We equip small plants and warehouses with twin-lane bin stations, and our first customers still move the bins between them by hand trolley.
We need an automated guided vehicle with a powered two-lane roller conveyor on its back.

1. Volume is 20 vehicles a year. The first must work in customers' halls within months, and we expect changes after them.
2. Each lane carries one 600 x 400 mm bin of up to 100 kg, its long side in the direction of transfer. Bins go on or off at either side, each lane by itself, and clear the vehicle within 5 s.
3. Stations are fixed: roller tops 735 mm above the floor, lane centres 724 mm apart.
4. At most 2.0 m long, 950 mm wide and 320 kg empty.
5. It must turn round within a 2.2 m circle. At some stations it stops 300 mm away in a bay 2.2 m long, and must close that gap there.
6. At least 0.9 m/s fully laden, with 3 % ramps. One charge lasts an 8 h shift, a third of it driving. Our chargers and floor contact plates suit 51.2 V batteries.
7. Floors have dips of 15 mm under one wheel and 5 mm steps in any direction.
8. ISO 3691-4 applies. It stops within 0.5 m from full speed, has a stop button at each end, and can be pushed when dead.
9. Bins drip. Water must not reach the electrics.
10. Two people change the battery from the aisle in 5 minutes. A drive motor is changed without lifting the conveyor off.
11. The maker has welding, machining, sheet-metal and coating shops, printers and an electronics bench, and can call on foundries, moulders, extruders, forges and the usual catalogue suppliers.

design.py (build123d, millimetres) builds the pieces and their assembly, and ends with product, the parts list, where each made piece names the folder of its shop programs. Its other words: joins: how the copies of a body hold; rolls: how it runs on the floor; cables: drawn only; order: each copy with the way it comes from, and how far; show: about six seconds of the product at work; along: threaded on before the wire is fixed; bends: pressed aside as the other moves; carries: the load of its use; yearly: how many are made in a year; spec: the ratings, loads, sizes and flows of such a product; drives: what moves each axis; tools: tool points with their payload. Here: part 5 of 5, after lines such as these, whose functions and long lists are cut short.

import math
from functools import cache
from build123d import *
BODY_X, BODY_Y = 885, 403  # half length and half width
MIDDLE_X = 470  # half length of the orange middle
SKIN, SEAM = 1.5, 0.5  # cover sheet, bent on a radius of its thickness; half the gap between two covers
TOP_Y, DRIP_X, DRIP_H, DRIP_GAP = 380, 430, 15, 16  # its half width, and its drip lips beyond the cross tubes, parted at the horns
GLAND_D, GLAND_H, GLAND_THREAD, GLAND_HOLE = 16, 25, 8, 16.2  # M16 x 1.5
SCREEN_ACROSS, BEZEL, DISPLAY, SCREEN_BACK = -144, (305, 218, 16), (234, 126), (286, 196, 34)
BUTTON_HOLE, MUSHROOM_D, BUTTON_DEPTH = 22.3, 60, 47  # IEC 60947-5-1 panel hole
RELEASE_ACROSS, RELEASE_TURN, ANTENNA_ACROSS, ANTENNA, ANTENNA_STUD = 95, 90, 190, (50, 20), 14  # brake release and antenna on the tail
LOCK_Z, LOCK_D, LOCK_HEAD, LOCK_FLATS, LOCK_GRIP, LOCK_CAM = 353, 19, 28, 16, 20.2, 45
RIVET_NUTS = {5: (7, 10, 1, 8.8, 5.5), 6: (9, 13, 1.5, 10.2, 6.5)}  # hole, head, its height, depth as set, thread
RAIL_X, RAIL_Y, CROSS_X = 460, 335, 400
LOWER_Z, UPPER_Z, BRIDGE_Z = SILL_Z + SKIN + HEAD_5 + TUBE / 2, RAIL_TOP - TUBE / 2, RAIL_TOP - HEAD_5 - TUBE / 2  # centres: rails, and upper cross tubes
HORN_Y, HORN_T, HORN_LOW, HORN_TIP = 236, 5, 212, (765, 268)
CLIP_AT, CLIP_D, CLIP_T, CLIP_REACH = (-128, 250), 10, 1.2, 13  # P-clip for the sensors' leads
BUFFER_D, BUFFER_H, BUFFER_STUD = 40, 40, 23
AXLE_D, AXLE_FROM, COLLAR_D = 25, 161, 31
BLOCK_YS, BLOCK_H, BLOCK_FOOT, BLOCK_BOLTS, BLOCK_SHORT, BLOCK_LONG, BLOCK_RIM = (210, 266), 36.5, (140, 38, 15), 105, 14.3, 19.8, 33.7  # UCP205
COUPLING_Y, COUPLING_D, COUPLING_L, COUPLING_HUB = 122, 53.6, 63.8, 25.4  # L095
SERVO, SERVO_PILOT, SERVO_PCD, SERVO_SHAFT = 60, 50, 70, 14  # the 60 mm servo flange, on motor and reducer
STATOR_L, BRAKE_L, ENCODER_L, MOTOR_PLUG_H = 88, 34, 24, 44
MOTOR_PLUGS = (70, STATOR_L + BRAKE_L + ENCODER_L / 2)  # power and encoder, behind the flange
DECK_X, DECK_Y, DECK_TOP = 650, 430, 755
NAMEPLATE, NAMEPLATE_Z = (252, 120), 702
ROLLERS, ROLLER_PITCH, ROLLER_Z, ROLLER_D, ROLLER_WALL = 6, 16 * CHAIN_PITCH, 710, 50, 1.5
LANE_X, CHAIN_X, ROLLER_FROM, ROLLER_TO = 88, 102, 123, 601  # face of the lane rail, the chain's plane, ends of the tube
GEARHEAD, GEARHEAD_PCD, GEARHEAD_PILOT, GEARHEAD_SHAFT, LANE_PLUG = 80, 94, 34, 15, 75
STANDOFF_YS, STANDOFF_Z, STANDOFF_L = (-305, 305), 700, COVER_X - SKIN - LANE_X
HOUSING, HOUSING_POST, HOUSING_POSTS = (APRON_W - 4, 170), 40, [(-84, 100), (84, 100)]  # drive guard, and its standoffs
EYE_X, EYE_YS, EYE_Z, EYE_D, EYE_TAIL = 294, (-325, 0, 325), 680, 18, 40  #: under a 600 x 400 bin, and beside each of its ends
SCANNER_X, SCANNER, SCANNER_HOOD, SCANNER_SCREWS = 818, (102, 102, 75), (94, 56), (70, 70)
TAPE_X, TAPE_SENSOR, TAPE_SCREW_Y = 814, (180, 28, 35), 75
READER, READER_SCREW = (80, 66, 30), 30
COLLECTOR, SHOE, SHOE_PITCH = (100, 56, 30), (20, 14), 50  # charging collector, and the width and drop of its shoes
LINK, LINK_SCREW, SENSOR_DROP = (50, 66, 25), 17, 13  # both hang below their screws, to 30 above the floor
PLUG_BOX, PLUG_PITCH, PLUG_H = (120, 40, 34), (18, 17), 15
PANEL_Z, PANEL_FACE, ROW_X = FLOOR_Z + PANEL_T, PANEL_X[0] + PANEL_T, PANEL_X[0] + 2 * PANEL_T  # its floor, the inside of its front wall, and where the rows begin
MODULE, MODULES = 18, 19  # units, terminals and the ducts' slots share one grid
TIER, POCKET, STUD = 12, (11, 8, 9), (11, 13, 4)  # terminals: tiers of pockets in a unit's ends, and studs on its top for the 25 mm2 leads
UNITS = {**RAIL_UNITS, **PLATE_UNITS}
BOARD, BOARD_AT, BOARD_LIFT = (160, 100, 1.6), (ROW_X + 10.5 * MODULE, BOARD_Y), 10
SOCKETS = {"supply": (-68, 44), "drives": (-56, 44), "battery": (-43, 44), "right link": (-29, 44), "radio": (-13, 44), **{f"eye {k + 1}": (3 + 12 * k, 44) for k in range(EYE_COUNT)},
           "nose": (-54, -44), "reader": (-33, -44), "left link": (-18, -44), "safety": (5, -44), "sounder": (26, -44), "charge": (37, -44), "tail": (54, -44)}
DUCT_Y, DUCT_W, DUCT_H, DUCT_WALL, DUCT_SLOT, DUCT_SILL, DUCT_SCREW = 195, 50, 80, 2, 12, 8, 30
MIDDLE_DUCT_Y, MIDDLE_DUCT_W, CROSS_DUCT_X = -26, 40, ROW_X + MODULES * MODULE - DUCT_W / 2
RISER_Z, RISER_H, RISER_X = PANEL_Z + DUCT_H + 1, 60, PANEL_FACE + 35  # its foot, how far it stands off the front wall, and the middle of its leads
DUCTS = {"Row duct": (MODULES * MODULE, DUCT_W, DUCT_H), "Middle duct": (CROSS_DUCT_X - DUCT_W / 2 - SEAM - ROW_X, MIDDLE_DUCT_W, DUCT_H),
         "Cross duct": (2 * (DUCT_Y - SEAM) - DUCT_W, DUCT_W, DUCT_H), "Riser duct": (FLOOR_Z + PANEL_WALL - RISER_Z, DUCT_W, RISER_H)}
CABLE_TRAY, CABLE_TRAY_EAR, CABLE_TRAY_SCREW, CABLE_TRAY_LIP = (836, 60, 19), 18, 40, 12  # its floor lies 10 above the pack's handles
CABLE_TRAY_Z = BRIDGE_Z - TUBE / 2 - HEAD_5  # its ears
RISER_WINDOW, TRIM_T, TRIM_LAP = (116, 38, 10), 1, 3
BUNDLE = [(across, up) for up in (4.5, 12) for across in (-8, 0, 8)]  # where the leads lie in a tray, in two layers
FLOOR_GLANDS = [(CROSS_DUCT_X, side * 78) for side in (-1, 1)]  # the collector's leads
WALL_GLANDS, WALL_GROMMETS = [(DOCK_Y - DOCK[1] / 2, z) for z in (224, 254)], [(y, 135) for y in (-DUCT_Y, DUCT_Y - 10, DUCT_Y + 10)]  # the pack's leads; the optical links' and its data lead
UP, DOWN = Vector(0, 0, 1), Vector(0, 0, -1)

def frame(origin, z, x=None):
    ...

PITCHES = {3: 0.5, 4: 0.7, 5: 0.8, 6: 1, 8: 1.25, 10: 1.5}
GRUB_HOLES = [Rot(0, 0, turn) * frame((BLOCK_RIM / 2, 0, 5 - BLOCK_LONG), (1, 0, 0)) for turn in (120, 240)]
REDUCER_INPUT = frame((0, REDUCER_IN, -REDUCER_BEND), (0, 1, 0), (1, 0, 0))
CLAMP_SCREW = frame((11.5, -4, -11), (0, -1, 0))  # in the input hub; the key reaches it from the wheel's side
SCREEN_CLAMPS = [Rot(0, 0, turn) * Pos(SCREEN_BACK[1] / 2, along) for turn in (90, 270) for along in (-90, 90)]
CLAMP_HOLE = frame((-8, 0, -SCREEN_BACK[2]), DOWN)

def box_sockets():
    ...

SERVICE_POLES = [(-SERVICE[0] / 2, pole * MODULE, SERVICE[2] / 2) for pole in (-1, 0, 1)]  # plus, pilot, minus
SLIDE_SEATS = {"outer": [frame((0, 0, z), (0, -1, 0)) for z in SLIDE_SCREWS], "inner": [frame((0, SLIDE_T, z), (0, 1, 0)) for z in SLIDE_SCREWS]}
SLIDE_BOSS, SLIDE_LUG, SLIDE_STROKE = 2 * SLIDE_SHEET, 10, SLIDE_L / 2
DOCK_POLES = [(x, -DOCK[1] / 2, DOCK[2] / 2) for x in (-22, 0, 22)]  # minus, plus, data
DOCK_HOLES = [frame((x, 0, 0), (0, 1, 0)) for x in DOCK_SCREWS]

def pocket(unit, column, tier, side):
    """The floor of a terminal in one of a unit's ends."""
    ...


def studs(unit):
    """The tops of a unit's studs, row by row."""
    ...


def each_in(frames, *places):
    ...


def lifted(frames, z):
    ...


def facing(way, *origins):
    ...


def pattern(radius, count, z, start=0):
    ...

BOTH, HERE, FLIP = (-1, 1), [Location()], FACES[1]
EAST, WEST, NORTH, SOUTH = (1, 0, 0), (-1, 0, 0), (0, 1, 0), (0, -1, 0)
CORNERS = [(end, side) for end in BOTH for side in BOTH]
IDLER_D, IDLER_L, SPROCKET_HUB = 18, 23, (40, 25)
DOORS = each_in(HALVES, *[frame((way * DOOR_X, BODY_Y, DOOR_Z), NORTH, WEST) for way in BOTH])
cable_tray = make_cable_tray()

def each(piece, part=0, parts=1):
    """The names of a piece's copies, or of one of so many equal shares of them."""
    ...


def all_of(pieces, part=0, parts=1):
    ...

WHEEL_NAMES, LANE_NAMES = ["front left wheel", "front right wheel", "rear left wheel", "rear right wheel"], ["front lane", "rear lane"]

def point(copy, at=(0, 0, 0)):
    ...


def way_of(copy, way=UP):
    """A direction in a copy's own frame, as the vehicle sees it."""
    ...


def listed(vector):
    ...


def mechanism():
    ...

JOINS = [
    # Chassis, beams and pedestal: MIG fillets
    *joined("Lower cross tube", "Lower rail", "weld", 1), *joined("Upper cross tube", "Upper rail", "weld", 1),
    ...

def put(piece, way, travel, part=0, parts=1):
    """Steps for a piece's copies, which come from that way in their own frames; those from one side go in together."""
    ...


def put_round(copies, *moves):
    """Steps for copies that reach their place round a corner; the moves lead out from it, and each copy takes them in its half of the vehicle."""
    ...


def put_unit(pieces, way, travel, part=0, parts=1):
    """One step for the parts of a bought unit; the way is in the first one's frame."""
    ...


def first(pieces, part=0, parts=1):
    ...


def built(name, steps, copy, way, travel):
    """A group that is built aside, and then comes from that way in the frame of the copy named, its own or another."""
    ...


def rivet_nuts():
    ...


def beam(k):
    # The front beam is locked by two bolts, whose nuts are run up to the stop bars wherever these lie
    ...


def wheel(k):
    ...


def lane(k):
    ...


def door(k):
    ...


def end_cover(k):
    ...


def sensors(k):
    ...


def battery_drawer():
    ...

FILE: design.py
def electrics():
    """The plate is wired on the bench and slid in; the pack's glands would meet the middle post."""
    steps = [first(["Electrical plate"]), *put("Board standoff", DOWN, 15), *put("Plate nut", UP, 10), *put("Grommet", UP, 10), *put("Plate gland", UP, 15, 0, 2), *put("Plate gland nut", UP, 15, 0, 2),
             *put("DIN rail", UP, 20), *put("DIN rail screw", UP, 15), *[step for unit in UNITS for step in put(unit, UP, 20)], *put("Unit screw", UP, 15),
             *put("Controller board", UP, 20), *put("Board screw", UP, 10), *[step for duct in DUCTS for step in put(duct, UP, 20)], *put("Duct screw", UP, 15),
             *put("Service socket", UP, 20), *put("Socket screw", UP, 35), *put("Board cover", UP, 30), *put("Board cover screw", UP, 15), *[step for duct in DUCTS for step in put(f"{duct} lid", UP, 10)]]
    return [{"group": "electrics", "steps": steps}, {"put": ["@electrics"], "path": [[0, 0, 25], [0, -2 * BODY_Y, 0]]}, *put_round(each("Plate screw"), (0, 0, 30), (0, 100, 0)),
            *put("Plate gland", UP, 15, 1, 2), *put("Plate gland nut", UP, 15, 1, 2)]


def cable_tray(k):
    """It comes in from the nose between the horns, and moves out under its rivet nuts."""
    return [{"group": f"cable way {k + 1}", "steps": [first(["Cable tray"], k, 2), *put("Edge trim", UP, 10, k, 2)]},
            {"put": [f"@cable way {k + 1}"], "path": [[0, 0, -3], [0, -BOTH[k] * DUCT_Y / 2, 0], [-2 * BODY_X, 0, 0]]}]


def order():
    return [
        first(["Lower rail"], 0, 2), *put("Lower cross tube", UP, 50), *put("Lower rail", NORTH, 20, 1, 2), *put("Post", EAST, 20),
        *put("Upper rail", UP, 20), *put("Upper cross tube", UP, 50), *put("Deck boss", UP, 45), *put("Horn", EAST, 20), *put("Pivot plate", DOWN, 60), *put("Stop bar", DOWN, 40),
        *put("Bumper bar", DOWN, 20), *put("Horn brace", NORTH, 130), *put("Cover stop", NORTH, 20), *put("Hinge lug", NORTH, 20), *put("Stop pin", UP, 12), *put("Lock keeper", NORTH, 20), *put("Door stop", NORTH, 20),
        *rivet_nuts(), *put("Deck dowel", UP, 55),
        *[put_unit(["Buffer plate", "Buffer rubber"], DOWN, 30, k, 2) for k in range(2)], *put("Buffer nut", UP, 20), *beam(0), *beam(1),
        {"put": each("Pivot shim"), "from": listed(UP), "travel": 80}, *put("Pivot pin", UP, 220), *put("Pin keeper", UP, 20), *put("Keeper screw", UP, 15), *put("Stop bar nut", UP, 25),
        *sensors(0), *sensors(1), *put("Sensor bracket screw", UP, 15), *put("Cable clip", UP, 15), *put("Clip screw", UP, 15), *put("Charging collector", UP, 20),
        *[step for unit, screw in (("Plug box", "Box screw"), ("Tag reader", "Reader screw"), ("Optical link", "Link screw")) for step in put(unit, UP, 20) + put(screw, UP, 45)],
        *electrics(), *cable_tray(0), *cable_tray(1), *put_round(each("Cable tray screw"), (0, 0, -35), (0, -120, 0), (60, 0, 0), (0, 0, 120)), {"put": each("Cable tie"), "in_place": "tied"},
        *battery_drawer(),
        *[step for k in range(len(DOORS)) for step in door(k)], *put("Hinge pin", DOWN, 20), *put("Hinge clip", WEST, 12),
        *put("Locating ring", UP, 115), *put("Wheel key", EAST, 10), *[step for k in range(4) for step in wheel(k)], *put("End washer", UP, 15), *put("End bolt", UP, 30),
        *built("roof", [first(["Top plate"]), *put("Cable gland", UP, 15), *put("Gland nut", UP, 15)], "Top plate-1", UP, 25),
        *lane(0), *lane(1), *put("Deck bolt", UP, 30), *put("Side panel", NORTH, 100), *put("Panel screw", UP, 15), *put_round(each("Foot screw"), (0, 0, -70), (2 * CROSS_X, 0, 0)),
        *put("Centre cover", UP, 90), *put("Cover screw", UP, 15), *put("Nameplate", UP, 10),
        *end_cover(0), *end_cover(1), *put("Hood screw", UP, 15), *put("Lip screw", UP, 15),
    ]


# ======== Wiring
BEND, END_LEVEL, BIGHT_Y = 3.3, 276, -205  # a lead's bend radius in diameters; leads pass over the pivot plates, and inside the horns
LEFT, RIGHT = BOTH
LANES = (-1, 0.7, -0.3, 1, -0.7, 0.3, 0)  # leads lie side by side across a duct
RED, CORD, ORANGE_CORD, GREY_CORD, YELLOW_CORD = "red rubber", "black rubber", "orange rubber", "grey rubber", "yellow rubber"
GREEN_CORD = "green rubber"


def lead(d, finish, *corners, to="frame"):
    """A cable through those corners, each rounded on more than three diameters; its last run belongs to the body named."""
    points = [Vector(corner) for corner, before in zip(corners, (None, *corners)) if before is None or (Vector(corner) - Vector(before)).length > 0.01]
    ways = [(b - a).normalized() for a, b in zip(points, points[1:])]
    through = [("frame", points[0], ways[0])]
    for corner, before, after in zip(points[1:], ways, ways[1:]):
        cut = BEND * d * math.tan(math.radians(before.get_angle(after)) / 2)
        through += [("frame", corner - before * cut, before), ("frame", corner + after * cut, after)] if cut > 1 else []
    through.append((to, points[-1], ways[-1]))
    return {"d": d, "finish": finish, "through": [[body, listed(at), listed(way)] for body, at, way in through]}


def above(at, level):
    return Vector(at.X, at.Y, level)


def bridge(d, finish, start, end, level, *via):
    """Up from one stud, across at that level, and down onto the other."""
    return lead(d, finish, start, above(start, level), *[(*at, level) for at in via], above(end, level), end)


def terminal(copy, column, tier, side=None):
    """In the end of a unit that faces that side; a rail unit is wired from its duct's side."""
    return point(copy, pocket(UNITS[copy.rpartition("-")[0]], column, tier, side or -math.copysign(1, point(copy).Y)))


def duct_at(at):
    """The middle and the width of the duct along the rows that lies nearest."""
    return min((DUCT_Y, DUCT_W), (MIDDLE_DUCT_Y, MIDDLE_DUCT_W), (-DUCT_Y, DUCT_W), key=lambda duct: abs(duct[0] - at.Y))


def free_way(width, d):
    """How far a lead may lie from a duct's middle, and still turn into a slot."""
    return width / 2 - DUCT_WALL - max(3 * d - 6, 1.5 * d)


def ducted(d, finish, start, end, to="frame", lane=0):
    """A lead through the ducts. Each end is a terminal, or the corners of a way that ends in a duct or over one."""
    ways = [way if isinstance(way, list) else [way, Vector(way.X, duct_at(way)[0] + lane * free_way(duct_at(way)[1], d), way.Z)] for way in (start, end)]
    for way, other in (ways, ways[::-1]):
        if way[-1].Z > RISER_Z:
            way.append(above(way[-1], other[-1].Z))
    inner, across = [way[-1] for way in ways], CROSS_DUCT_X + lane * free_way(DUCT_W, d)
    turns = [Vector(at.X if at.X > CROSS_DUCT_X - DUCT_W / 2 else max(across, at.X + 2 * BEND * d), at.Y, at.Z) for at in inner]
    return lead(d, finish, *ways[0], *(turns if duct_at(inner[0]) != duct_at(inner[1]) else []), *ways[1][::-1], to=to)


def from_board(name, d):
    """Up from one of the board's sockets, and out from under its cover through the nearest slot."""
    number, socket = list(SOCKETS).index(name), point("Controller board-1", (*SOCKETS[name], BOARD[2]))
    (middle, width), top = duct_at(socket), above(socket, PANEL_Z + TIER * (3.5 + number % 3))
    wall = middle + math.copysign(width - DUCT_WALL, socket.Y - middle) / 2
    slot = Vector(ROW_X + MODULE * ((socket.X - ROW_X) // MODULE + 0.5), wall, top.Z)
    reach = max(2 * BEND * d + 4, abs(middle - socket.Y) + LANES[number % len(LANES)] * free_way(width, d))
    return [socket, top, top + (slot - top) * reach / abs(wall - socket.Y)]


def in_tray(x, side, seat):
    return Vector(x, side * DUCT_Y + BUNDLE[seat][0], CABLE_TRAY_Z - CABLE_TRAY[2] + SKIN + TRIM_T + BUNDLE[seat][1])


def overhead(end, side, seat, *way):
    """The corners of a way that goes on along a cable tray to its riser; the lower layer turns down first."""
    return [*way, in_tray(way[-1].X, side, seat), in_tray(RISER_X + end * (13, 5)[seat // 3], side, seat)]


def from_plug(plug, side, seat):
    """Up from a plug in a wheel bay, and across to a tray's end."""
    return overhead(math.copysign(1, plug.X), side, seat, plug, above(plug, in_tray(0, side, seat).Z))


def through_wall(grommet, *way):
    """The corners of a way that goes on through a grommet into a duct's end."""
    y, z = WALL_GROMMETS[grommet]
    return [*way, Vector(way[-1].X, y, z), Vector(RISER_X + 30, y, z)]


def from_service(pole):
    """From the service socket into the riser beside it."""
    back = point("Service socket-1", SERVICE_POLES[pole])
    return [back, Vector(back.X, DUCT_Y + 8 * (1 - pole), back.Z)]


def main_leads():
    """The short 25 mm2 leads from stud to stud, one on each: pack, breaker, main block, contactors, power block."""
    breaker, main, k1, k2, power = [[point(copy, stud) for stud in studs(UNITS[piece])] for piece in ("Breaker", "Main block", "Contactor", "Power block") for copy in each(piece)]
    pack = [bridge(9, finish, point("Battery plug-1", DOCK_POLES[1 - k]), breaker[2 + k], z, (ROW_X + 20, y)) for k, (finish, (y, z)) in enumerate(zip((RED, CORD), WALL_GLANDS))]
    return [*pack, bridge(9, RED, breaker[0], main[2], 220), bridge(9, CORD, breaker[1], main[3], 220),
            bridge(9, RED, main[0], k1[1], 246), bridge(9, RED, k1[0], k2[1], 246), bridge(9, RED, k2[0], power[2], 246), bridge(9, CORD, main[1], power[1], 262)]


def power_leads():
    """Both supply rails, from the main block to each driver and unit; every conductor has a terminal of its own."""
    main, charge, control, (k1, k2), leads = "Main block-1", "Charge relay-1", "Control block-1", each("Contactor"), []
    for k, finish in enumerate((RED, CORD)):
        gland = Vector(*FLOOR_GLANDS[k], LOWER_Z - SENSOR_DROP - 15)
        shoe = [Vector(gland.X, BOTH[k] * COLLECTOR[0] / 2, gland.Z), gland, above(gland, PANEL_Z + TIER * (5 - 2 * k))]
        leads += [(7, finish, shoe, terminal(charge, 1 + k, 4 - 2 * k)), (7, finish, terminal(charge, k, k), terminal(main, 2 - k, k)),
                  (7, finish, from_service(2 * k), terminal(main, 0, 3 + k)), (6, finish, terminal(main, 1 + k, 2), terminal("Converter-1", 2 + k, 3, RIGHT)),
                  (4, finish, terminal("Converter-1", 2 + k, k, LEFT), terminal(control, k, 0)), (3, RED, terminal(k2, k, 0), terminal("Precharge relay-1", 0, 1 + k)),
                  (5, CORD, terminal("Lane relay-1", 0, 2 + k), terminal(f"Lane driver-{k + 1}", 0, 2 + k, LEFT))]
    return [*leads, *[(8, CORD, terminal("Power block-1", 1 + k // 2, k), terminal(driver, 1, k + 1, RIGHT)) for k, driver in enumerate(each("Servo driver"))],
            (4, RED, terminal(control, 0, 1), terminal(k1, 2, 1)), (4, RED, terminal(k1, 1, 1), terminal(k2, 1, 1)), (4, RED, terminal(k2, 2, 1), terminal("Lane relay-1", 1, 0)),
            (4, CORD, terminal(control, 1, 1), terminal("Lane relay-1", 1, 1)), (5, CORD, terminal(control, 0, 2), terminal("Safety controller-1", 5, 0)),
            (5, CORD, terminal(control, 1, 2), from_board("supply", 5)), (4, CORD, terminal(control, 0, 3), terminal("Brake relay-1", 1, 0)),
            (4, CORD, terminal(control, 1, 3), terminal("Backup battery-1", 1, 0)), (4, CORD, terminal("Backup battery-1", 0, 1), terminal("Brake relay-1", 0, 1))]


def control_leads():
    """The stop circuit, the brakes' leads and the bus on the electrical plate."""
    safety, monitor, brakes, servos = "Safety controller-1", "Speed monitor-1", "Brake relay-1", each("Servo driver")
    bus = [from_board("drives", 4), *[terminal(driver, column, 0, LEFT) for driver in servos[::-1] for column in (1, 0)],
           terminal("Lane driver-2", 0, 0, RIGHT), terminal("Lane driver-2", 1, 1, RIGHT), terminal("Lane driver-1", 1, 1, RIGHT)]
    data = point("Battery plug-1", DOCK_POLES[2])
    links = [point(link, (0, LINK[1] / 2 - SENSOR_DROP + PLUG_H, LINK[2] / 2)) for link in each("Optical link")]
    return [*[(4, YELLOW_CORD, terminal(safety, 3 + k, 1 + n), terminal(contactor, 0, 2 + n)) for k, contactor in enumerate(each("Contactor")) for n in range(2)],
            (3, YELLOW_CORD, terminal(safety, 5, 1), terminal("Precharge relay-1", 0, 0)), (6, YELLOW_CORD, terminal(safety, 0, 3), from_board("safety", 6)),
            (5, YELLOW_CORD, terminal(safety, 6, 0), terminal(monitor, 1, 0)), (4, YELLOW_CORD, terminal(safety, 0, 0), terminal(brakes, 0, 0)),
            (4, YELLOW_CORD, terminal(safety, 1, 0), terminal("Lane relay-1", 0, 0)), (3, YELLOW_CORD, terminal(safety, 5, 2), from_service(1)),
            (4, YELLOW_CORD, terminal(brakes, 0, 4), terminal("Contactor-1", 2, 3)),
            *[(5, YELLOW_CORD, terminal(safety, 6, 1 + k), terminal(driver, 0, 1 + k, LEFT)) for k, driver in enumerate(servos)],
            *[(4, GREEN_CORD, terminal(driver, 0, 1 + (k + 2) % 4, LEFT), terminal(monitor, 0, 1 + (k + 2) % 4)) for k, driver in enumerate(servos)],
            *[(4, ORANGE_CORD, terminal(brakes, 1, 1 + k), terminal(driver, 0, 0, RIGHT)) for k, driver in enumerate(servos)],
            *[(4, GREY_CORD, start, end) for start, end in zip(bus[0::2], bus[1::2])],
            (4, GREY_CORD, from_board("radio", 4), terminal("Radio-1", 0, 1)), (3, CORD, from_board("sounder", 3), terminal("Sounder-1", 0, 1)),
            (3, CORD, from_board("charge", 3), terminal("Charge relay-1", 2, 3)),
            (5, GREY_CORD, through_wall(2, data, above(data, 210), Vector(-8, data.Y, 210)), from_board("battery", 5)),
            *[(4.5, GREY_CORD, through_wall(k, plug, above(plug, WALL_GROMMETS[k][1])), from_board(name, 4.5)) for k, (plug, name) in enumerate(zip(links, ("left link", "right link")))]]


def behind_slope(copy, at):
    """A lead's way from a point behind a control slope into the body."""
    back = point(copy, at)
    behind = back - way_of(copy) * 10
    return [back, behind, behind - Vector(math.copysign(24, back.X), 0, 0)]


def box_plugs(k):
    return sorted((point(f"Plug box-{k + 1}", at) + UP * PLUG_H for at in box_sockets()), key=lambda at: (round(at.Y), abs(at.X)))


def tray_leads(k):
    """What runs in the trays toward the nose or the tail: to the plug box, both wheel motors, and the lane above."""
    end, plugs, body = BOTH[k], box_plugs(k), ("frame", "rocker")[k]
    leads = [(9, GREY_CORD, from_board(("nose", "tail")[k], 9), from_plug(plugs[0], LEFT, 0)), (7, YELLOW_CORD, terminal("Safety controller-1", 2, 3 + k), from_plug(plugs[1], LEFT, 4)),
             (5, YELLOW_CORD, terminal("Brake relay-1", 0, 2 + k), from_plug(plugs[-1], RIGHT, 2))]
    for n, wheel in enumerate((2 * k, 2 * k + 1)):
        driver, (power, encoder) = f"Servo driver-{wheel + 1}", [point(f"Servo stator-{wheel + 1}", (MOTOR_PLUG_H, 0, -behind)) for behind in MOTOR_PLUGS]
        leads += [(8, ORANGE_CORD, terminal(driver, 0, wheel + 1, RIGHT), from_plug(power, RIGHT, 1 - n), body),
                  (6, GREEN_CORD, terminal(driver, 1, wheel + 1, LEFT), from_plug(encoder, LEFT, 2 - n), body)]
    gland, *glands = map(point, each("Cable gland", k, 2))
    plug, riser = point(f"Lane motor-{k + 1}", (-GEARHEAD / 2 - 10, 0, -LANE_PLUG)), Vector(terminal("Lane driver-1", 1, 4).X, gland.Y, CABLE_TRAY_Z - 12)
    leads.append((7, ORANGE_CORD, [plug, above(gland, plug.Z), above(gland, CABLE_TRAY_Z + 18), riser], terminal(f"Lane driver-{k + 1}", 1, 4, LEFT)))
    for eye, gland, (side, seat) in zip(sorted(each("Photocell", k, 2), key=lambda eye: point(eye).Y), glands, ((LEFT, 3), (RIGHT, 3), (RIGHT, 4))):
        plug = point(eye, (0, 0, -EYE_TAIL))
        leads.append((5, GREY_CORD, overhead(end, side, seat, plug, plug - UP * 30, gland + UP * 60), from_board(f"eye {eye.split('-')[1]}", 5)))
    if k:
        aerial = behind_slope("Antenna-1", (0, 0, -ANTENNA_STUD))
        return [*leads, (3, CORD, overhead(end, RIGHT, 5, *aerial, above(in_tray(MIDDLE_X, RIGHT, 5), aerial[-1].Z)), terminal("Radio-1", 0, 3))]
    reader = point("Tag reader-1", (0, READER[1] / 2 - SENSOR_DROP + PLUG_H, READER[2] / 2))
    return [*leads, (4.5, GREY_CORD, overhead(end, LEFT, 5, reader, reader + UP * 60, in_tray(-DRIP_X - 10, LEFT, 5) - UP * 45), from_board("reader", 4.5))]


def end_cables(k):
    """From an end's plug box, a lead to each thing in that end."""
    end, plugs, cables = BOTH[k], box_plugs(k), []
    scanner, tape, clip = f"Scanner-{k + 1}", f"Tape sensor-{k + 1}", f"Cable clip-{k + 1}"
    fixed = [(YELLOW_CORD, [point(scanner, (-30, -SCANNER[1] / 2 - out, 45)) for out in (PLUG_H, 48)], -2.3),
             (GREY_CORD, [point(tape, (TAPE_SENSOR[0] / 2 + out, 0, TAPE_SENSOR[2] / 2)) for out in (PLUG_H, 40)], 2.3)]
    for (finish, way, beside), plug in zip(fixed, plugs[2:]):
        held = point(clip, (beside, 0, CLIP_D / 2 + CLIP_T))
        cables.append(lead(4.5, finish, *way, above(held, way[-1].Z), above(held, END_LEVEL), above(plug, END_LEVEL), plug))
    panel = [(YELLOW_CORD, f"Stop contacts-{k + 1}", BUTTON_DEPTH)]
    if k:
        panel.append((YELLOW_CORD, "Release contacts-1", BUTTON_DEPTH))
        key, stop = [[point(copy, (across, 12, -BUTTON_DEPTH - out)) for out in (0, 15)] for copy, across in (("Release contacts-1", -5), ("Stop contacts-2", 10))]
        cables.append(lead(3, YELLOW_CORD, *key, *stop[::-1]))  # the key's contact and the stop button's third one are in series
    else:
        panel += [(CORD, "Start contacts-1", BUTTON_DEPTH), (CORD, "Halt contacts-1", BUTTON_DEPTH), (GREY_CORD, "Screen case-1", SCREEN_BACK[2])]
    ways = [(CORD, [point(light, (0, 0, -SKIN - 16)), point(light, (0, 0, -110)), above(point(light, (0, 0, -110)), END_LEVEL + 6)]) for light in each("Light", k, 2)]
    ways += [(finish, behind_slope(copy, (3, 0, -depth))) for finish, copy, depth in panel]
    for n, ((finish, way), plug) in enumerate(zip(ways, plugs[4:])):
        level = way[-1].Z
        if abs(way[-1].Y) > HORN_Y:  # round the horn's tip
            way.append(Vector(way[-1].X, BIGHT_Y, level))
        bight = [(end * (480 - 5 * n), y, level) for y in (-175 - 5 * n, plug.Y)]  # lets the cover slide out until its plugs can be pulled
        cables.append(lead(4.5, finish, *way, *bight, above(plug, level), plug))
    return cables


def cables():
    leads = power_leads() + control_leads() + tray_leads(0) + tray_leads(1)
    return [*main_leads(), *[ducted(*run, lane=LANES[n % len(LANES)]) for n, run in enumerate(leads)], *end_cables(0), *end_cables(1)]


# ======== Parts list
def made(folder, material, finish):
    return {"folder": folder, "material": material, "finish": finish}


def bought(name, material, finish, grams, *threads, **more):
    return {"bought": name, "material": material, "finish": finish, "grams": grams, **({"threads": list(threads)} if threads else {}), **more}


def thread(d, start, end, male=False, pitch=None):
    return {"male": male, "d": d, "pitch": pitch or PITCHES[d], "from": listed(start), "to": listed(end)}


def tapped(d, depth, places):
    """Threads that run down from each of those frames."""
    return [thread(d, place.position, (place * Pos(0, 0, -depth)).position) for place in places]


def flange_bolt(d, length, threaded, grams):
    return bought(f"hex flange bolt M{d} x {length}, class 8.8, zinc plated, DIN 6921", "steel, class 8.8", ZINC, grams, thread(d, (0, 0, threaded - length), (0, 0, -length), True))


def standoff(length, grams):
    return bought(f"male-female hexagon standoff M5 x {length:g} + 8, 8 across flats, brass", "brass", "brass", grams,
                  thread(5, (0, 0, -1.2), (0, 0, -8), True), thread(5, (0, 0, length), (0, 0, length - 10)))


def rivet_nut(d, grams):
    deep, threaded = RIVET_NUTS[d][3:]
    return bought(f"steel rivet nut M{d} with flat head and knurled body, as set in a 2 mm wall", "steel", ZINC, grams, thread(d, (0, 0, threaded - deep), (0, 0, -deep)))


STEEL, SHEET, C45, TURNED, ALUMINIUM = "mild steel S235", "steel DC01", "steel C45", "free-cutting steel 11SMnPb30", "aluminium 6061-T6"
BLACK, ORANGE, ZINC, BLACKENED, WHITE = "#0d0d0e paint", "#c25500 paint", "zinc steel", "blackened steel", "#f1efe9 paint"
SERVO_NAME = "servo motor 48 V 400 W, 1.27 Nm, 3000 rpm, 11 A, with 24 V spring brake of 1.3 Nm and SIL 2 sine-cosine encoder, 60 flange"
REDUCER_NAME = "right-angle planetary reducer 30:1, 60 flange, 14 mm keyed shaft with lip seal, 44 Nm rated, 70 Nm peak, clamping input hub"
BLOCK_NAME, COUPLING_NAME = "pillow block bearing unit UCP205, 25 bore, sealed, with a locating hole in its foot", "jaw coupling L095, sintered iron, keyed bores 14 and 25, Hytrel spider, 63 Nm"
LANE_MOTOR_NAME = "brushless gear motor 24 V 60 W, 40:1, 75 rpm, with Hall sensors and 24 V holding brake, 80 flange"
IDLER_NAME, BUFFER_NAME = "idler sprocket 06B-1, 17 teeth, with sealed ball bearing, bore 10", "rubber bump stop 40 x 40 with one M8 stud 23 long"
LOCK_NAME, EYE_NAME = "cam lock 19 x 20, cam 45, keyed alike", "photoelectric sensor M18, diffuse, 24 V PNP, with nuts and M12 plug"
SCREEN_NAME, STOP_NAME = "10 inch touch screen 24 V 10 W, RS-485, with panel clamps", "emergency stop button 22 mm, 60 mm head, twist release, 3 NC"
START_NAME, HALT_NAME = "industrial push button 22 mm, momentary, green, 2 NO", "industrial push button 22 mm, momentary, red, 1 NC"
RELEASE_NAME, ANTENNA_NAME = "panel key switch 22 mm, 2 positions, spring return, 1 NO + 1 NC", "dome antenna for wireless LAN, 2.4 and 5 GHz, with M16 stud, nut and coaxial lead"
SLIDE_NAME = "full-extension ball bearing slide 53 x 19 x 700, 100 kg a pair, with end stops, lock-in and lock-out, M5 bosses"
BUTTONS = {"Stop": STOP_NAME, "Start": START_NAME, "Halt": HALT_NAME, "Release": RELEASE_NAME}
DUCT_NAMES = {name: f"slotted wiring duct {width} x {height} with snap-on lid, rigid PVC, cut to {length:g}" for name, (length, width, height) in DUCTS.items()}
SET_SCREW_FRAME = frame((-COUPLING_D / 2, 0, COUPLING_HUB / 2), WEST)

PIECES = {
    **{name: made(name.lower().replace(" ", "_"), material, finish) for material, finish, names in [
        (STEEL, BLACK, ["Lower rail", "Upper rail", "Lower cross tube", "Upper cross tube", "Post", "Deck boss", "Horn", "Pivot plate", "Stop bar", "Hinge lug", "Lock keeper",
                        "Horn brace", "Bumper bar", "Cover stop", "Stop pin", "Door stop", "Chain guard", "Sensor bar", "Jack lug",
                        "Axle beam", "Pivot boss", "Sensor bracket", "Pedestal side A", "Pedestal side B", "Pedestal end", "Lane rail", "End wall"]),
        (SHEET, BLACK, ["End wrap", "Nose hood", "Tail hood", "Slot shelf", "Centre cover", "Wrap tongue", "Drive guard"]),
        (SHEET, ORANGE, ["Side panel", "Door"]),
        ("aluminium 5052-H32", ORANGE, ["Top plate"]),
        ("aluminium 5052-H32", "aluminium", ["Coupling guard", "Battery rail", "Electrical plate", "Board cover", "Cable tray"]),
        (STEEL, ORANGE, ["Hinge arm"]),
        (STEEL, ZINC, ["Pin keeper", "Battery tray", "Plug bracket", "Motor plate"]),
        (C45, "#77797c paint", ["End washer"]),
        (STEEL, WHITE, ["Roller tube"]),
        (C45, BLACKENED, ["Axle", "Pivot pin", "Sprocket head", "Roller spindle"]),
        ("steel 42CrMo4+QT", BLACKENED, ["Barrel pin"]),
        (TURNED, ZINC, ["Locating ring", "Idle cup", "Hinge pin"]),
        (ALUMINIUM, "aluminium", ["Spacer plate", "Reducer bracket", "Wheel hub", "Barrel core"]),
        (ALUMINIUM, WHITE, ["Wheel disc A", "Wheel disc B"]),
        ("aluminium 5052-H32", "white paint", ["Nameplate"]),
        ("TPU", "#e9dfb8 plastic", ["Barrel tyre"]),
        ("acetal (POM)", "white plastic", ["Chain guide"]),
        ("FR4", "green plastic", ["Controller board"])] for name in names},

    # A screw without a lock nut is set with medium threadlocker; the wheel's end bolt is drawn to 20 Nm, the spindles' screws to 8 Nm
    **{name: {"bought": standard} for standard, names in [
        ("ISO4762 M3x6", ["Board screw"]), ("ISO4762 M4x8", ["Screen screw"]), ("ISO4762 M4x10", ["Unit screw"]), ("ISO4762 M4x12", ["Clamp screw"]), ("ISO4762 M4x16", ["Guide screw"]), ("ISO4762 M4x30", ["Socket screw"]),
        ("ISO4762 M5x20", ["Motor screw"]), ("ISO4762 M5x35", ["Link screw"]), ("ISO4762 M5x40", ["Reader screw", "Tape sensor screw"]),
        ("ISO4762 M6x10", ["Battery screw"]), ("ISO4762 M6x12", ["Keeper screw", "Sensor bracket screw"]), ("ISO4762 M6x16", ["Plate screw", "Bracket screw"]),
        ("ISO4762 M6x20", ["Battery rail screw"]), ("ISO4762 M6x40", ["Box screw"]), ("ISO4762 M8x16", ["Rail screw"]),
        ("ISO7380 M4x8", ["DIN rail screw", "Duct screw", "Board cover screw"]), ("ISO7380 M4x10", ["Clip screw"]),
        ("ISO7380 M5x10", ["Foot screw"]), ("ISO7380 M5x16", ["Hood screw"]), ("ISO7380 M5x8", ["Lip screw", "Coupling guard screw", "Drive guard screw", "Slide screw", "Tray screw"]),
        ("ISO7380 M5x12", ["Panel screw", "Cable tray screw", "Scanner screw", "Plug screw"]), ("ISO7380 M6x25", ["Hub screw"]),
        ("ISO4017 M8x50", ["Jack screw"]), ("ISO4017 M8x80", ["Lock bolt"]), ("ISO4017 M10x25", ["End bolt"]), ("ISO4017 M10x40", ["Idler bolt"]),
        ("ISO4026 M6x12", ["Coupling screw", "Sprocket screw"]), ("ISO4026 M6x5", ["Grub screw"]), ("ISO4032 M5", ["Standoff nut"]), ("ISO4032 M8", ["Beam nut", "Setting nut", "Jack nut"]),
        ("ISO10511 M4", ["Light nut"]), ("ISO7040 M8", ["Wall nut", "Buffer nut", "Stop bar nut"]), ("ISO7040 M10", ["Block nut", "Idler nut"]),
        ("CLINCH M4", ["Plate nut"]), ("CLINCH M5", ["Foot nut"]), ("CLINCH M6", ["Tray nut", "Motor plate nut"]), ("STANDOFF M3x10", ["Board standoff"]), ("GLAND M16", ["Cable gland", "Plate gland"]),
        ("ISO2338 6x16", ["Bracket dowel"]), ("ISO2338 8x26", ["Block dowel"]), ("ISO2338 8x50", ["Deck dowel"]), ("ISO2338 8x75", ["Wheel dowel"]),
        ("DIN6799 5", ["Hinge clip"]), ("BEARING 6201", ["Bearing inner ring", "Bearing outer ring"])] for name in names},
    "Wall screw": {"bought": "ISO7380 M8x16", "finish": BLACKENED},
    "Spindle screw": {"bought": "ISO7380 M8x16", "finish": BLACKENED},
    "Cover screw": {"bought": "ISO7380 M5x8", "finish": BLACKENED},
    "Light stud": {"bought": "STUD M4x12", "finish": BLACK},
    "Block bolt": flange_bolt(10, 50, 26, 45),
    "Deck bolt": flange_bolt(10, 20, 17, 27),
    "Reducer screw": flange_bolt(5, 25, 16, 6.3),
    "Lane motor screw": flange_bolt(6, 12, 10, 7.4),
    "Motor plate bolt": flange_bolt(6, 12, 10, 7.4),  # it and the jack screw are reached from above, with the centre cover off
    "Barrel screw": bought("button head screw with collar M5 x 8, class 10.9, zinc plated, ISO 7380-2", "steel, class 10.9", ZINC, 2.6, thread(5, (0, 0, 0), (0, 0, -8), True)),
    "Cover standoff": standoff(STANDOFF_L, 14),
    "Guard standoff": standoff(HOUSING_POST, 18),
    "Rivet nut M5": rivet_nut(5, 2),
    "Rivet nut M6": rivet_nut(6, 4.3),
    "Pivot shim": bought("shim ring 20 x 28 x 1, steel, DIN 988", "steel", "steel", 2.4),
    "Circlip": bought("circlip for a 12 mm shaft, 1 thick, to DIN 471", "spring steel", BLACKENED, 0.5),
    "Coupling key": bought("parallel key 8 x 7 x 20, form A to DIN 6885", C45, "steel", 8),
    "Wheel key": bought("parallel key 8 x 7 x 50, form A to DIN 6885", C45, "steel", 21),
    "Pivot bush": bought("flanged composite bush 20 x 23 x 21.5, flange 30", "steel, lined with bronze and PTFE", "steel", 20),
    "Barrel bush": bought("flanged composite bush 8 x 10 x 9.5, flange 15", "steel, lined with bronze and PTFE", "steel", 2.8),
    "Thrust washer": bought("shim ring 8 x 14 x 1, steel, DIN 988", "steel", "steel", 0.8),
    **{name: bought("locknut M16 x 1.5 for a cable gland, nylon", "PA6", "black plastic", 1.3, thread(GLAND_D, (0, 0, 0), (0, 0, 5), pitch=1.5)) for name in ("Gland nut", "Plate gland nut")},
    "Cable clip": bought("nylon P-clip 10 mm, 10 wide, M4, black", "PA6", "black plastic", 0.85),
    "Buffer plate": bought(BUFFER_NAME, "steel", ZINC, 29, thread(8, (0, 0, 2), (0, 0, BUFFER_STUD), True)),
    "Buffer rubber": bought(BUFFER_NAME, "rubber NR", "black rubber", 42),
    "Pillow block": bought(BLOCK_NAME, "cast iron", "#2f5d8a paint", 715),
    "Pillow block ring": bought(BLOCK_NAME, "bearing steel", "steel", 86, *tapped(6, (BLOCK_RIM - AXLE_D) / 2, GRUB_HOLES)),
    "Servo stator": bought(SERVO_NAME, "aluminium, iron and copper", "black paint", 950),
    "Servo rotor": bought(SERVO_NAME, "steel and magnets", "steel", 400),
    "Servo brake": bought(SERVO_NAME, "steel and copper", "black paint", 450),
    "Servo encoder": bought(SERVO_NAME, "plastic", "dark red plastic", 100),
    "Reducer case": bought(REDUCER_NAME, "aluminium and steel", "aluminium", 1600, *tapped(5, 12, pattern(SERVO_PCD / 2, 4, 0, 45)), *tapped(5, 16, each_in([REDUCER_INPUT], *pattern(SERVO_PCD / 2, 4, 0, 45)))),
    "Reducer input": bought(REDUCER_NAME, "steel", "steel", 170, *tapped(4, 11, lifted([CLAMP_SCREW], -4.75))),
    "Reducer output": bought(REDUCER_NAME, "steel", "steel", 230),
    "Coupling hub 14": bought(COUPLING_NAME, "sintered steel", "steel", 400, *tapped(6, (COUPLING_D - SERVO_SHAFT) / 2, [SET_SCREW_FRAME])),
    "Coupling hub 25": bought(COUPLING_NAME, "sintered steel", "steel", 340, *tapped(6, (COUPLING_D - AXLE_D) / 2, [SET_SCREW_FRAME])),
    "Coupling spider": bought(COUPLING_NAME, "TPE", "#d9c49a plastic", 14),
    "Lane motor": bought(LANE_MOTOR_NAME, "aluminium, steel and copper", "dark grey paint", 2300, *tapped(6, 15, pattern(GEARHEAD_PCD / 2, 4, 0, 45))),
    "Lane motor shaft": bought(LANE_MOTOR_NAME, "steel", "steel", 100),
    "Drive sprocket": bought("sprocket 06B-1, 17 teeth, bore 15, keyway 5", C45, BLACKENED, 240, thread(6, (-SPROCKET_HUB[0] / 2, 0, SPROCKET_HUB[1] / 2), (-GEARHEAD_SHAFT / 2, 0, SPROCKET_HUB[1] / 2))),
    "Idler sprocket": bought(IDLER_NAME, C45, BLACKENED, 110),
    "Idler sleeve": bought(IDLER_NAME, "bearing steel", "steel", 32),
    "Chain": bought("roller chain 06B-1, simplex, 204 pitches", "steel", BLACKENED, 800),
    "Flush pull": bought("snap-in flush pull 160 x 57", "ABS", "#d5c9f1 plastic", 45),
    "Lock barrel": bought(LOCK_NAME, "zinc die-cast", "chrome", 24, thread(LOCK_D, (0, 0, 0), (0, 0, -20), True, 1)),
    "Lock plug": bought(LOCK_NAME, "zinc die-cast", "chrome", 16),
    "Lock cam": bought(LOCK_NAME, "steel", ZINC, 14),
    "Lock nut": bought(LOCK_NAME, "steel", ZINC, 3, thread(LOCK_D, (0, 0, 0), (0, 0, 3), pitch=1)),
    "Light": bought("LED light strip 24 V 3 W with diffuser and rear flange", "polycarbonate", "white plastic", 110),
    "Screen case": bought(SCREEN_NAME, "ABS", "#151517 plastic", 1050, *tapped(4, 8, each_in(SCREEN_CLAMPS, CLAMP_HOLE))),
    "Screen glass": bought(SCREEN_NAME, "glass", "#00f000 plastic", 150),
    "Screen clamp": bought(SCREEN_NAME, "steel", ZINC, 12),
    **{f"{name} barrel": bought(unit, "zinc die-cast", "chrome", 35, thread(22, (0, 0, -1), (0, 0, -14), True, 1)) for name, unit in BUTTONS.items()},
    **{f"{name} contacts": bought(unit, "PA6", "dark grey plastic", 45, thread(22, (0, 0, -SKIN), (0, 0, -8), pitch=1)) for name, unit in BUTTONS.items()},
    "Stop mushroom": bought(STOP_NAME, "PA6", "#e01010 plastic", 20),
    "Start cap": bought(START_NAME, "PA6", "#10c030 plastic", 3),
    "Halt cap": bought(HALT_NAME, "PA6", "#e01010 plastic", 3),
    "Release lock": bought(RELEASE_NAME, "zinc die-cast", "chrome", 18),
    "Scanner": bought("safety laser scanner 24 V 5 W, 270 degrees, two OSSD outputs, a warning output and four field sets", "aluminium", "black paint", 1200,
                      *tapped(5, 10, facing(DOWN, *[(u * SCANNER_SCREWS[0] / 2, v * SCANNER_SCREWS[1] / 2, 0) for u, v in CORNERS]))),
    "Tape sensor": bought("magnetic guide sensor 24 V 1 W, CAN", "aluminium", "black paint", 250),

    "Tag reader": bought("RFID tag reader 24 V 2 W, RS-485", "PBT", "black plastic", 220),
    "Antenna": bought(ANTENNA_NAME, "ASA and brass", "black plastic", 70, thread(GLAND_D, (0, 0, 0), (0, 0, -ANTENNA_STUD), True, 1.5)),
    "Antenna nut": bought(ANTENNA_NAME, "brass, nickel-plated", "nickel", 9, thread(GLAND_D, (0, 0, 0), (0, 0, 5), pitch=1.5)),
    "Charging collector": bought("charging collector 60 V 60 A, two sprung copper shoes, for a floor contact plate", "copper and PA6", "dark grey plastic", 450),
    "Optical link": bought("optical data link 24 V 2 W, RS-485", "PBT", "black plastic", 120),
    "Photocell": bought(EYE_NAME, "brass, nickel-plated", "nickel", 55, thread(EYE_D, (0, 0, 0), (0, 0, 12 - EYE_TAIL), True, 1)),
    "Photocell nut": bought(EYE_NAME, "brass, nickel-plated", "nickel", 8, thread(EYE_D, (0, 0, 0), (0, 0, 4), pitch=1)),
    "Plug box": bought("passive distribution box 24 V 8 A, twelve keyed M12 sockets", "PBT", "dark grey plastic", 350),
    **{name: bought(DUCT_NAMES[name], "PVC", "grey plastic", grams) for name, grams in (("Row duct", 120), ("Middle duct", 105), ("Cross duct", 125), ("Riser duct", 52))},
    **{f"{name} lid": bought(DUCT_NAMES[name], "PVC", "grey plastic", grams) for name, grams in (("Row duct", 43), ("Middle duct", 36), ("Cross duct", 52), ("Riser duct", 25))},
    "Cable tie": bought("cable tie 4.8 x 200, nylon, 220 N", "PA6", "black plastic", 1.2, flexible=True),
    "Edge trim": bought("grommet strip for 1.5 mm sheet, rubber, cut to 290", "rubber EPDM", "black rubber", 3.5, flexible=True),
    "Grommet": bought("push-in rubber cable bush with tapered bead, hole 12, bore 8, wall 3", "rubber", "black rubber", 0.8),
    "Service socket": bought("touch-safe battery charging socket 60 V 110 A, 2 poles for 16 mm2 and a pair of pilot contacts, keyed", "PC and copper", "blue plastic", 90),
    "Battery": bought("lithium iron phosphate battery 51.2 V 50 Ah, 100 A, with management board, thermistors, 125 A fuse and blind-mate socket", "steel case with cells", "#27476e paint", 25000),
    "Battery plug": bought("blind-mate drawer plug 60 V 150 A, 2 poles and 4 signal pins, floating", "copper and PA6", "dark grey plastic", 280, *tapped(5, 12, DOCK_HOLES)),
    "Slide outer": bought(SLIDE_NAME, "steel", ZINC, 940, *tapped(5, SLIDE_BOSS, SLIDE_SEATS["outer"])),
    "Slide middle": bought(SLIDE_NAME, "steel", ZINC, 820),
    "Slide inner": bought(SLIDE_NAME, "steel", ZINC, 640, *tapped(5, SLIDE_BOSS, SLIDE_SEATS["inner"])),
    "DIN rail": bought("top-hat rail EN 60715 35 x 7.5, 340 long", "steel", ZINC, 118),
    "Breaker": bought("DC circuit breaker switch, 2 poles, 100 A, 125 V", "PA6", "light grey plastic", 400),
    "Main block": bought("distribution block, 2 poles, 160 A, each with an inlet for 35 mm2 and four separately clamped outlets for 10 to 25 mm2", "PA6 and brass", "light grey plastic", 300),
    "Contactor": bought("DC contactor, 2 poles, 100 A, with a tap terminal at each stud, 24 V coil, two mirror contacts", "PA6", "dark grey plastic", 750),
    "Precharge relay": bought("precharge relay 60 V, with fuse and 22 ohm 50 W resistor, 24 V coil", "PA6", "dark grey plastic", 180),
    "Power block": bought("fused distribution terminal block, 2 poles, 125 A, four outlets of 25 A", "PA6", "light grey plastic", 200),
    "Charge relay": bought("DC contactor, 2 poles, 63 A, with 63 A fuse, 24 V 2 W coil", "PA6", "dark grey plastic", 480),
    "Safety controller": bought("modular safety controller 24 V 11 W, category 3, 32 inputs, 20 outputs, with off-delay and safe expansion bus", "PC", "yellow plastic", 800),
    "Speed monitor": bought("safe speed monitor module 24 V 3 W, category 3, for four sine-cosine encoders, on the safety controller's expansion bus", "PC", "yellow plastic", 280),
    "Brake relay": bought("safety brake relay 24 V, two force-guided contacts in series, four outlets of 1 A, and a release input", "PC", "yellow plastic", 280),
    "Lane relay": bought("safety relay 24 V 2 W, two force-guided contacts in series, 12 A, two outlets, mirror contact", "PC", "yellow plastic", 220),
    "Backup battery": bought("buffer battery 24 V 1.2 Ah, nickel metal hydride, with charger and fuse", "PC and cells", "light grey plastic", 600),
    "Control block": bought("fused distribution terminal block 24 V, 2 poles, outlets of 10, 5, 3, 3 and 1 A", "PA6", "light grey plastic", 110),
    "Radio": bought("wireless LAN client 24 V 3 W, serial port", "PC", "dark grey plastic", 200),
    "Sounder": bought("sounder 24 V 1 W, 85 dB", "PC", "light grey plastic", 70),
    "Servo driver": bought("servo driver 48 V, 15 A, 35 A peak, CAN, with 24 V logic supply, two-channel STO and safe torque limit, ready contact, brake chopper and encoder output", "aluminium", "dark grey paint", 550),
    "Lane driver": bought("brushless motor driver 24 V, 5 A, 10 A peak, CAN, with 24 V brake output", "aluminium", "dark grey paint", 200),
    "Converter": bought("DC converter 48 V to 24 V, 20 A, 480 W, with input fuse", "aluminium", "aluminium", 1000),
}

product = {
    "name": "Roller conveyor top AGV",
    "yearly": 20,
    "pieces": PIECES,
    **mechanism(),
    "joins": JOINS,
    "bends": [[rubber, "Axle beam-2"] for rubber in each("Buffer rubber")],
    "rolls": {"along": list(WEST), "wheels": [[name, *each("Barrel tyre", k, 4)] for k, name in enumerate(WHEEL_NAMES)]},
    # 1.27 Nm rated and 2.1 Nm peak x 30 x 0.9 at each wheel, 1.06 m/s; 0.19 and 0.28 Nm x 40 x 0.8 in each lane, 0.2 m/s; the drivers limit the peaks
    "drives": [*[{"joint": name, "by": all_of(["Servo stator", "Servo rotor"], k, 4), "rated": 34, "peak": 57, "speed": 600, "brake": True} for k, name in enumerate(WHEEL_NAMES)],
               *[{"joint": name, "by": all_of(["Lane motor", "Lane motor shaft"], k, 2), "rated": 6, "peak": 9, "speed": 450, "brake": True} for k, name in enumerate(LANE_NAMES)]],
    "tools": [{"on": f"Lane rail-{k + 1}", "at": [end * (ROLLER_FROM + ROLLER_TO) / 2, 0, ROLLER_Z + ROLLER_D / 2], "payload_kg": 100} for k, end in enumerate(BOTH)],
    "carries": [{"on": each("Roller tube", k, 2), "newtons": 1000} for k in range(2)],
    # 51.2 V, 54 A rated and 83 A peak: battery with its 125 A fuse > plug > 25 mm2 leads > 100 A breaker > main block > two 100 A contactors in series > power block > a 25 A fuse and a 2 x 4 mm2 cable to each servo driver (11 A rated, 18 A peak).
    # Every terminal takes one conductor. The main block parts the breaker's 25 mm2 lead into drives (25), charge relay (16), service socket (16) and converter (10).
    # The precharge relay bridges the second contactor through 22 ohms for a second before it closes, so the drivers' capacitors draw 2.6 A at most.
    # Charging, 50 A: collector > 16 mm2 leads > charge relay > main block. The board closes the relay only on the bay's tag, so the shoes are dead on the way.
    # Service charging, 50 A at most: socket > 16 mm2 leads > main block > breaker > pack, through no relay. A charger there feeds the converter and wakes a pack that has cut off; its pilot contacts bar travel while it is plugged in.
    # 24 V, 20 A: main block > 10 mm2 leads > converter > control block > safety controller with the drivers' logic, controller board (5 V and 3.3 V on it), brake relay, backup battery, and by the contactors' second poles and the lane relay the lane drivers (one 10 A fuse, 2.5 mm2, 5 A peak each).
    # CAN and both RS-485 lines leave the board over a TVS array at each socket.
    # The pack stays under 60 V, so no metal needs an earth. Its drawer lies behind the front left door, and runs off its plug as it is drawn; breaker and service socket stand behind the rear right door.
    # On the plate all leads but the stiff 25 mm2 links lie in lidded ducts, whose slots hold them beside each terminal; the board's plugs latch. Glands grip the pack's and the collector's leads.
    # What goes to nose, tail and deck rises in two ducts to the cable trays, where it is tied four times on each side; nothing hangs in the drawer's way.
    # Wheel motors: servo drivers 1 to 4, orange 4 x 2.5 + 2 x 0.5 mm2 cables in the right tray. The thin pair is the brake's: it only passes the driver's plug, and is fed from the brake relay.
    # Encoders: the same drivers, green cables in the left tray, and on to the speed monitor. Each driver has a yellow lead to the safety controller: 24 V for its logic, both STO channels, both channels of the torque limit, and its ready contact.
    # Lane motors, brakes and Hall sensors: lane drivers 1 and 2, orange cables through sealed glands. All six drivers hang on one CAN line from the board.
    # Safety controller, 28 of 32 inputs: stop buttons 4, scanners 4 and their warnings 2, mirror contacts of contactors, brake relay and lane relay 4, reset 1 (the green button's second contact, at 24 V), release key 1, service socket 1,
    # drivers' ready contacts 4, and by the board's yellow lead its watchdog 1, its run and transfer requests 2, which pass the board on plain tracks.
    # 17 of its 20 outputs: contactors 2, precharge 1, STO 2, torque limit 2, brake relay 2, lane relay 2, scanners' field sets 4, and two signals to the board. The yellow trunks and the plug boxes join it to both ends.
    # The speed monitor is a module on its safe bus and takes no input: standstill, direction, the four speed ranges that pick the scanners' fields, and each limit's trip all come that way.
    # A scanner's trip: the drivers brake to rest in 0.6 s, then STO and the brake relay drop; the contactors stay in, and it goes on 2 s after the field is clear. A stop button also drops the contactors after that, and needs the reset.
    # A driver that isn't ready, or 50 ms without the board's watchdog pulse, drops STO and the brake relay at once: the spring brakes hold back with 1540 N, and stop the loaded vehicle from full speed in 0.32 m.
    # The brakes open only while the board asks to run, so it parks the vehicle on them for a transfer or a charge.
    # The lane relay closes only on the transfer request, at standstill, with the wheels in STO and on their brakes; any stop or scanner trip opens it. Without it the lanes have no supply, and their spring brakes are shut.
    #.
    # The flanks carry no sensor or stop button, and the scanners don't see along them. So in sideways and turning moves the sounder runs, the speed is held to 0.3 m/s at any corner (ISO 3691-4),
    # and the drivers' safe torque limit of 10 Nm at each wheel keeps the push to 394 N, against 200 to 330 N of drag; a wheel that stalls on that limit stops the vehicle until the reset.
    # The brake release on the tail is a key switch that springs back, so the brakes are open only while someone holds it. Its NC contact calls a stop as a stop button does. Its NO contact feeds the four brakes from the backup battery,
    # in series with the third contact of each stop button (a lead from the brake relay to each plug box) and the first contactor's second mirror contact: never before the drives are at rest and dead, and either stop button shuts them again.
    # Screen, green and red buttons, lights and guide sensors: plug boxes and the grey trunks to the board, tag reader, optical links, radio, sounder, charge relay, battery data: a socket each on the board. Antenna: a coaxial lead to the radio.
    "cables": cables(),
    "order": order(),
    "show": [{"light": True, "seconds": 0.5}, {"move": {"roll": 900}, "seconds": 2}, {"move": {"front lane": 720}, "seconds": 1.6, "steady": True},
             {"move": {"rear lane": 720}, "seconds": 1.6, "steady": True}, {"move": {"roll": 0}, "seconds": 2}],
    "spec": {"size": [2 * BODY_X, 2 * DECK_Y, NAMEPLATE_Z + NAMEPLATE[1] / 2], "grams": 250000, "volts": 51.2, "run_hours": 8},
}
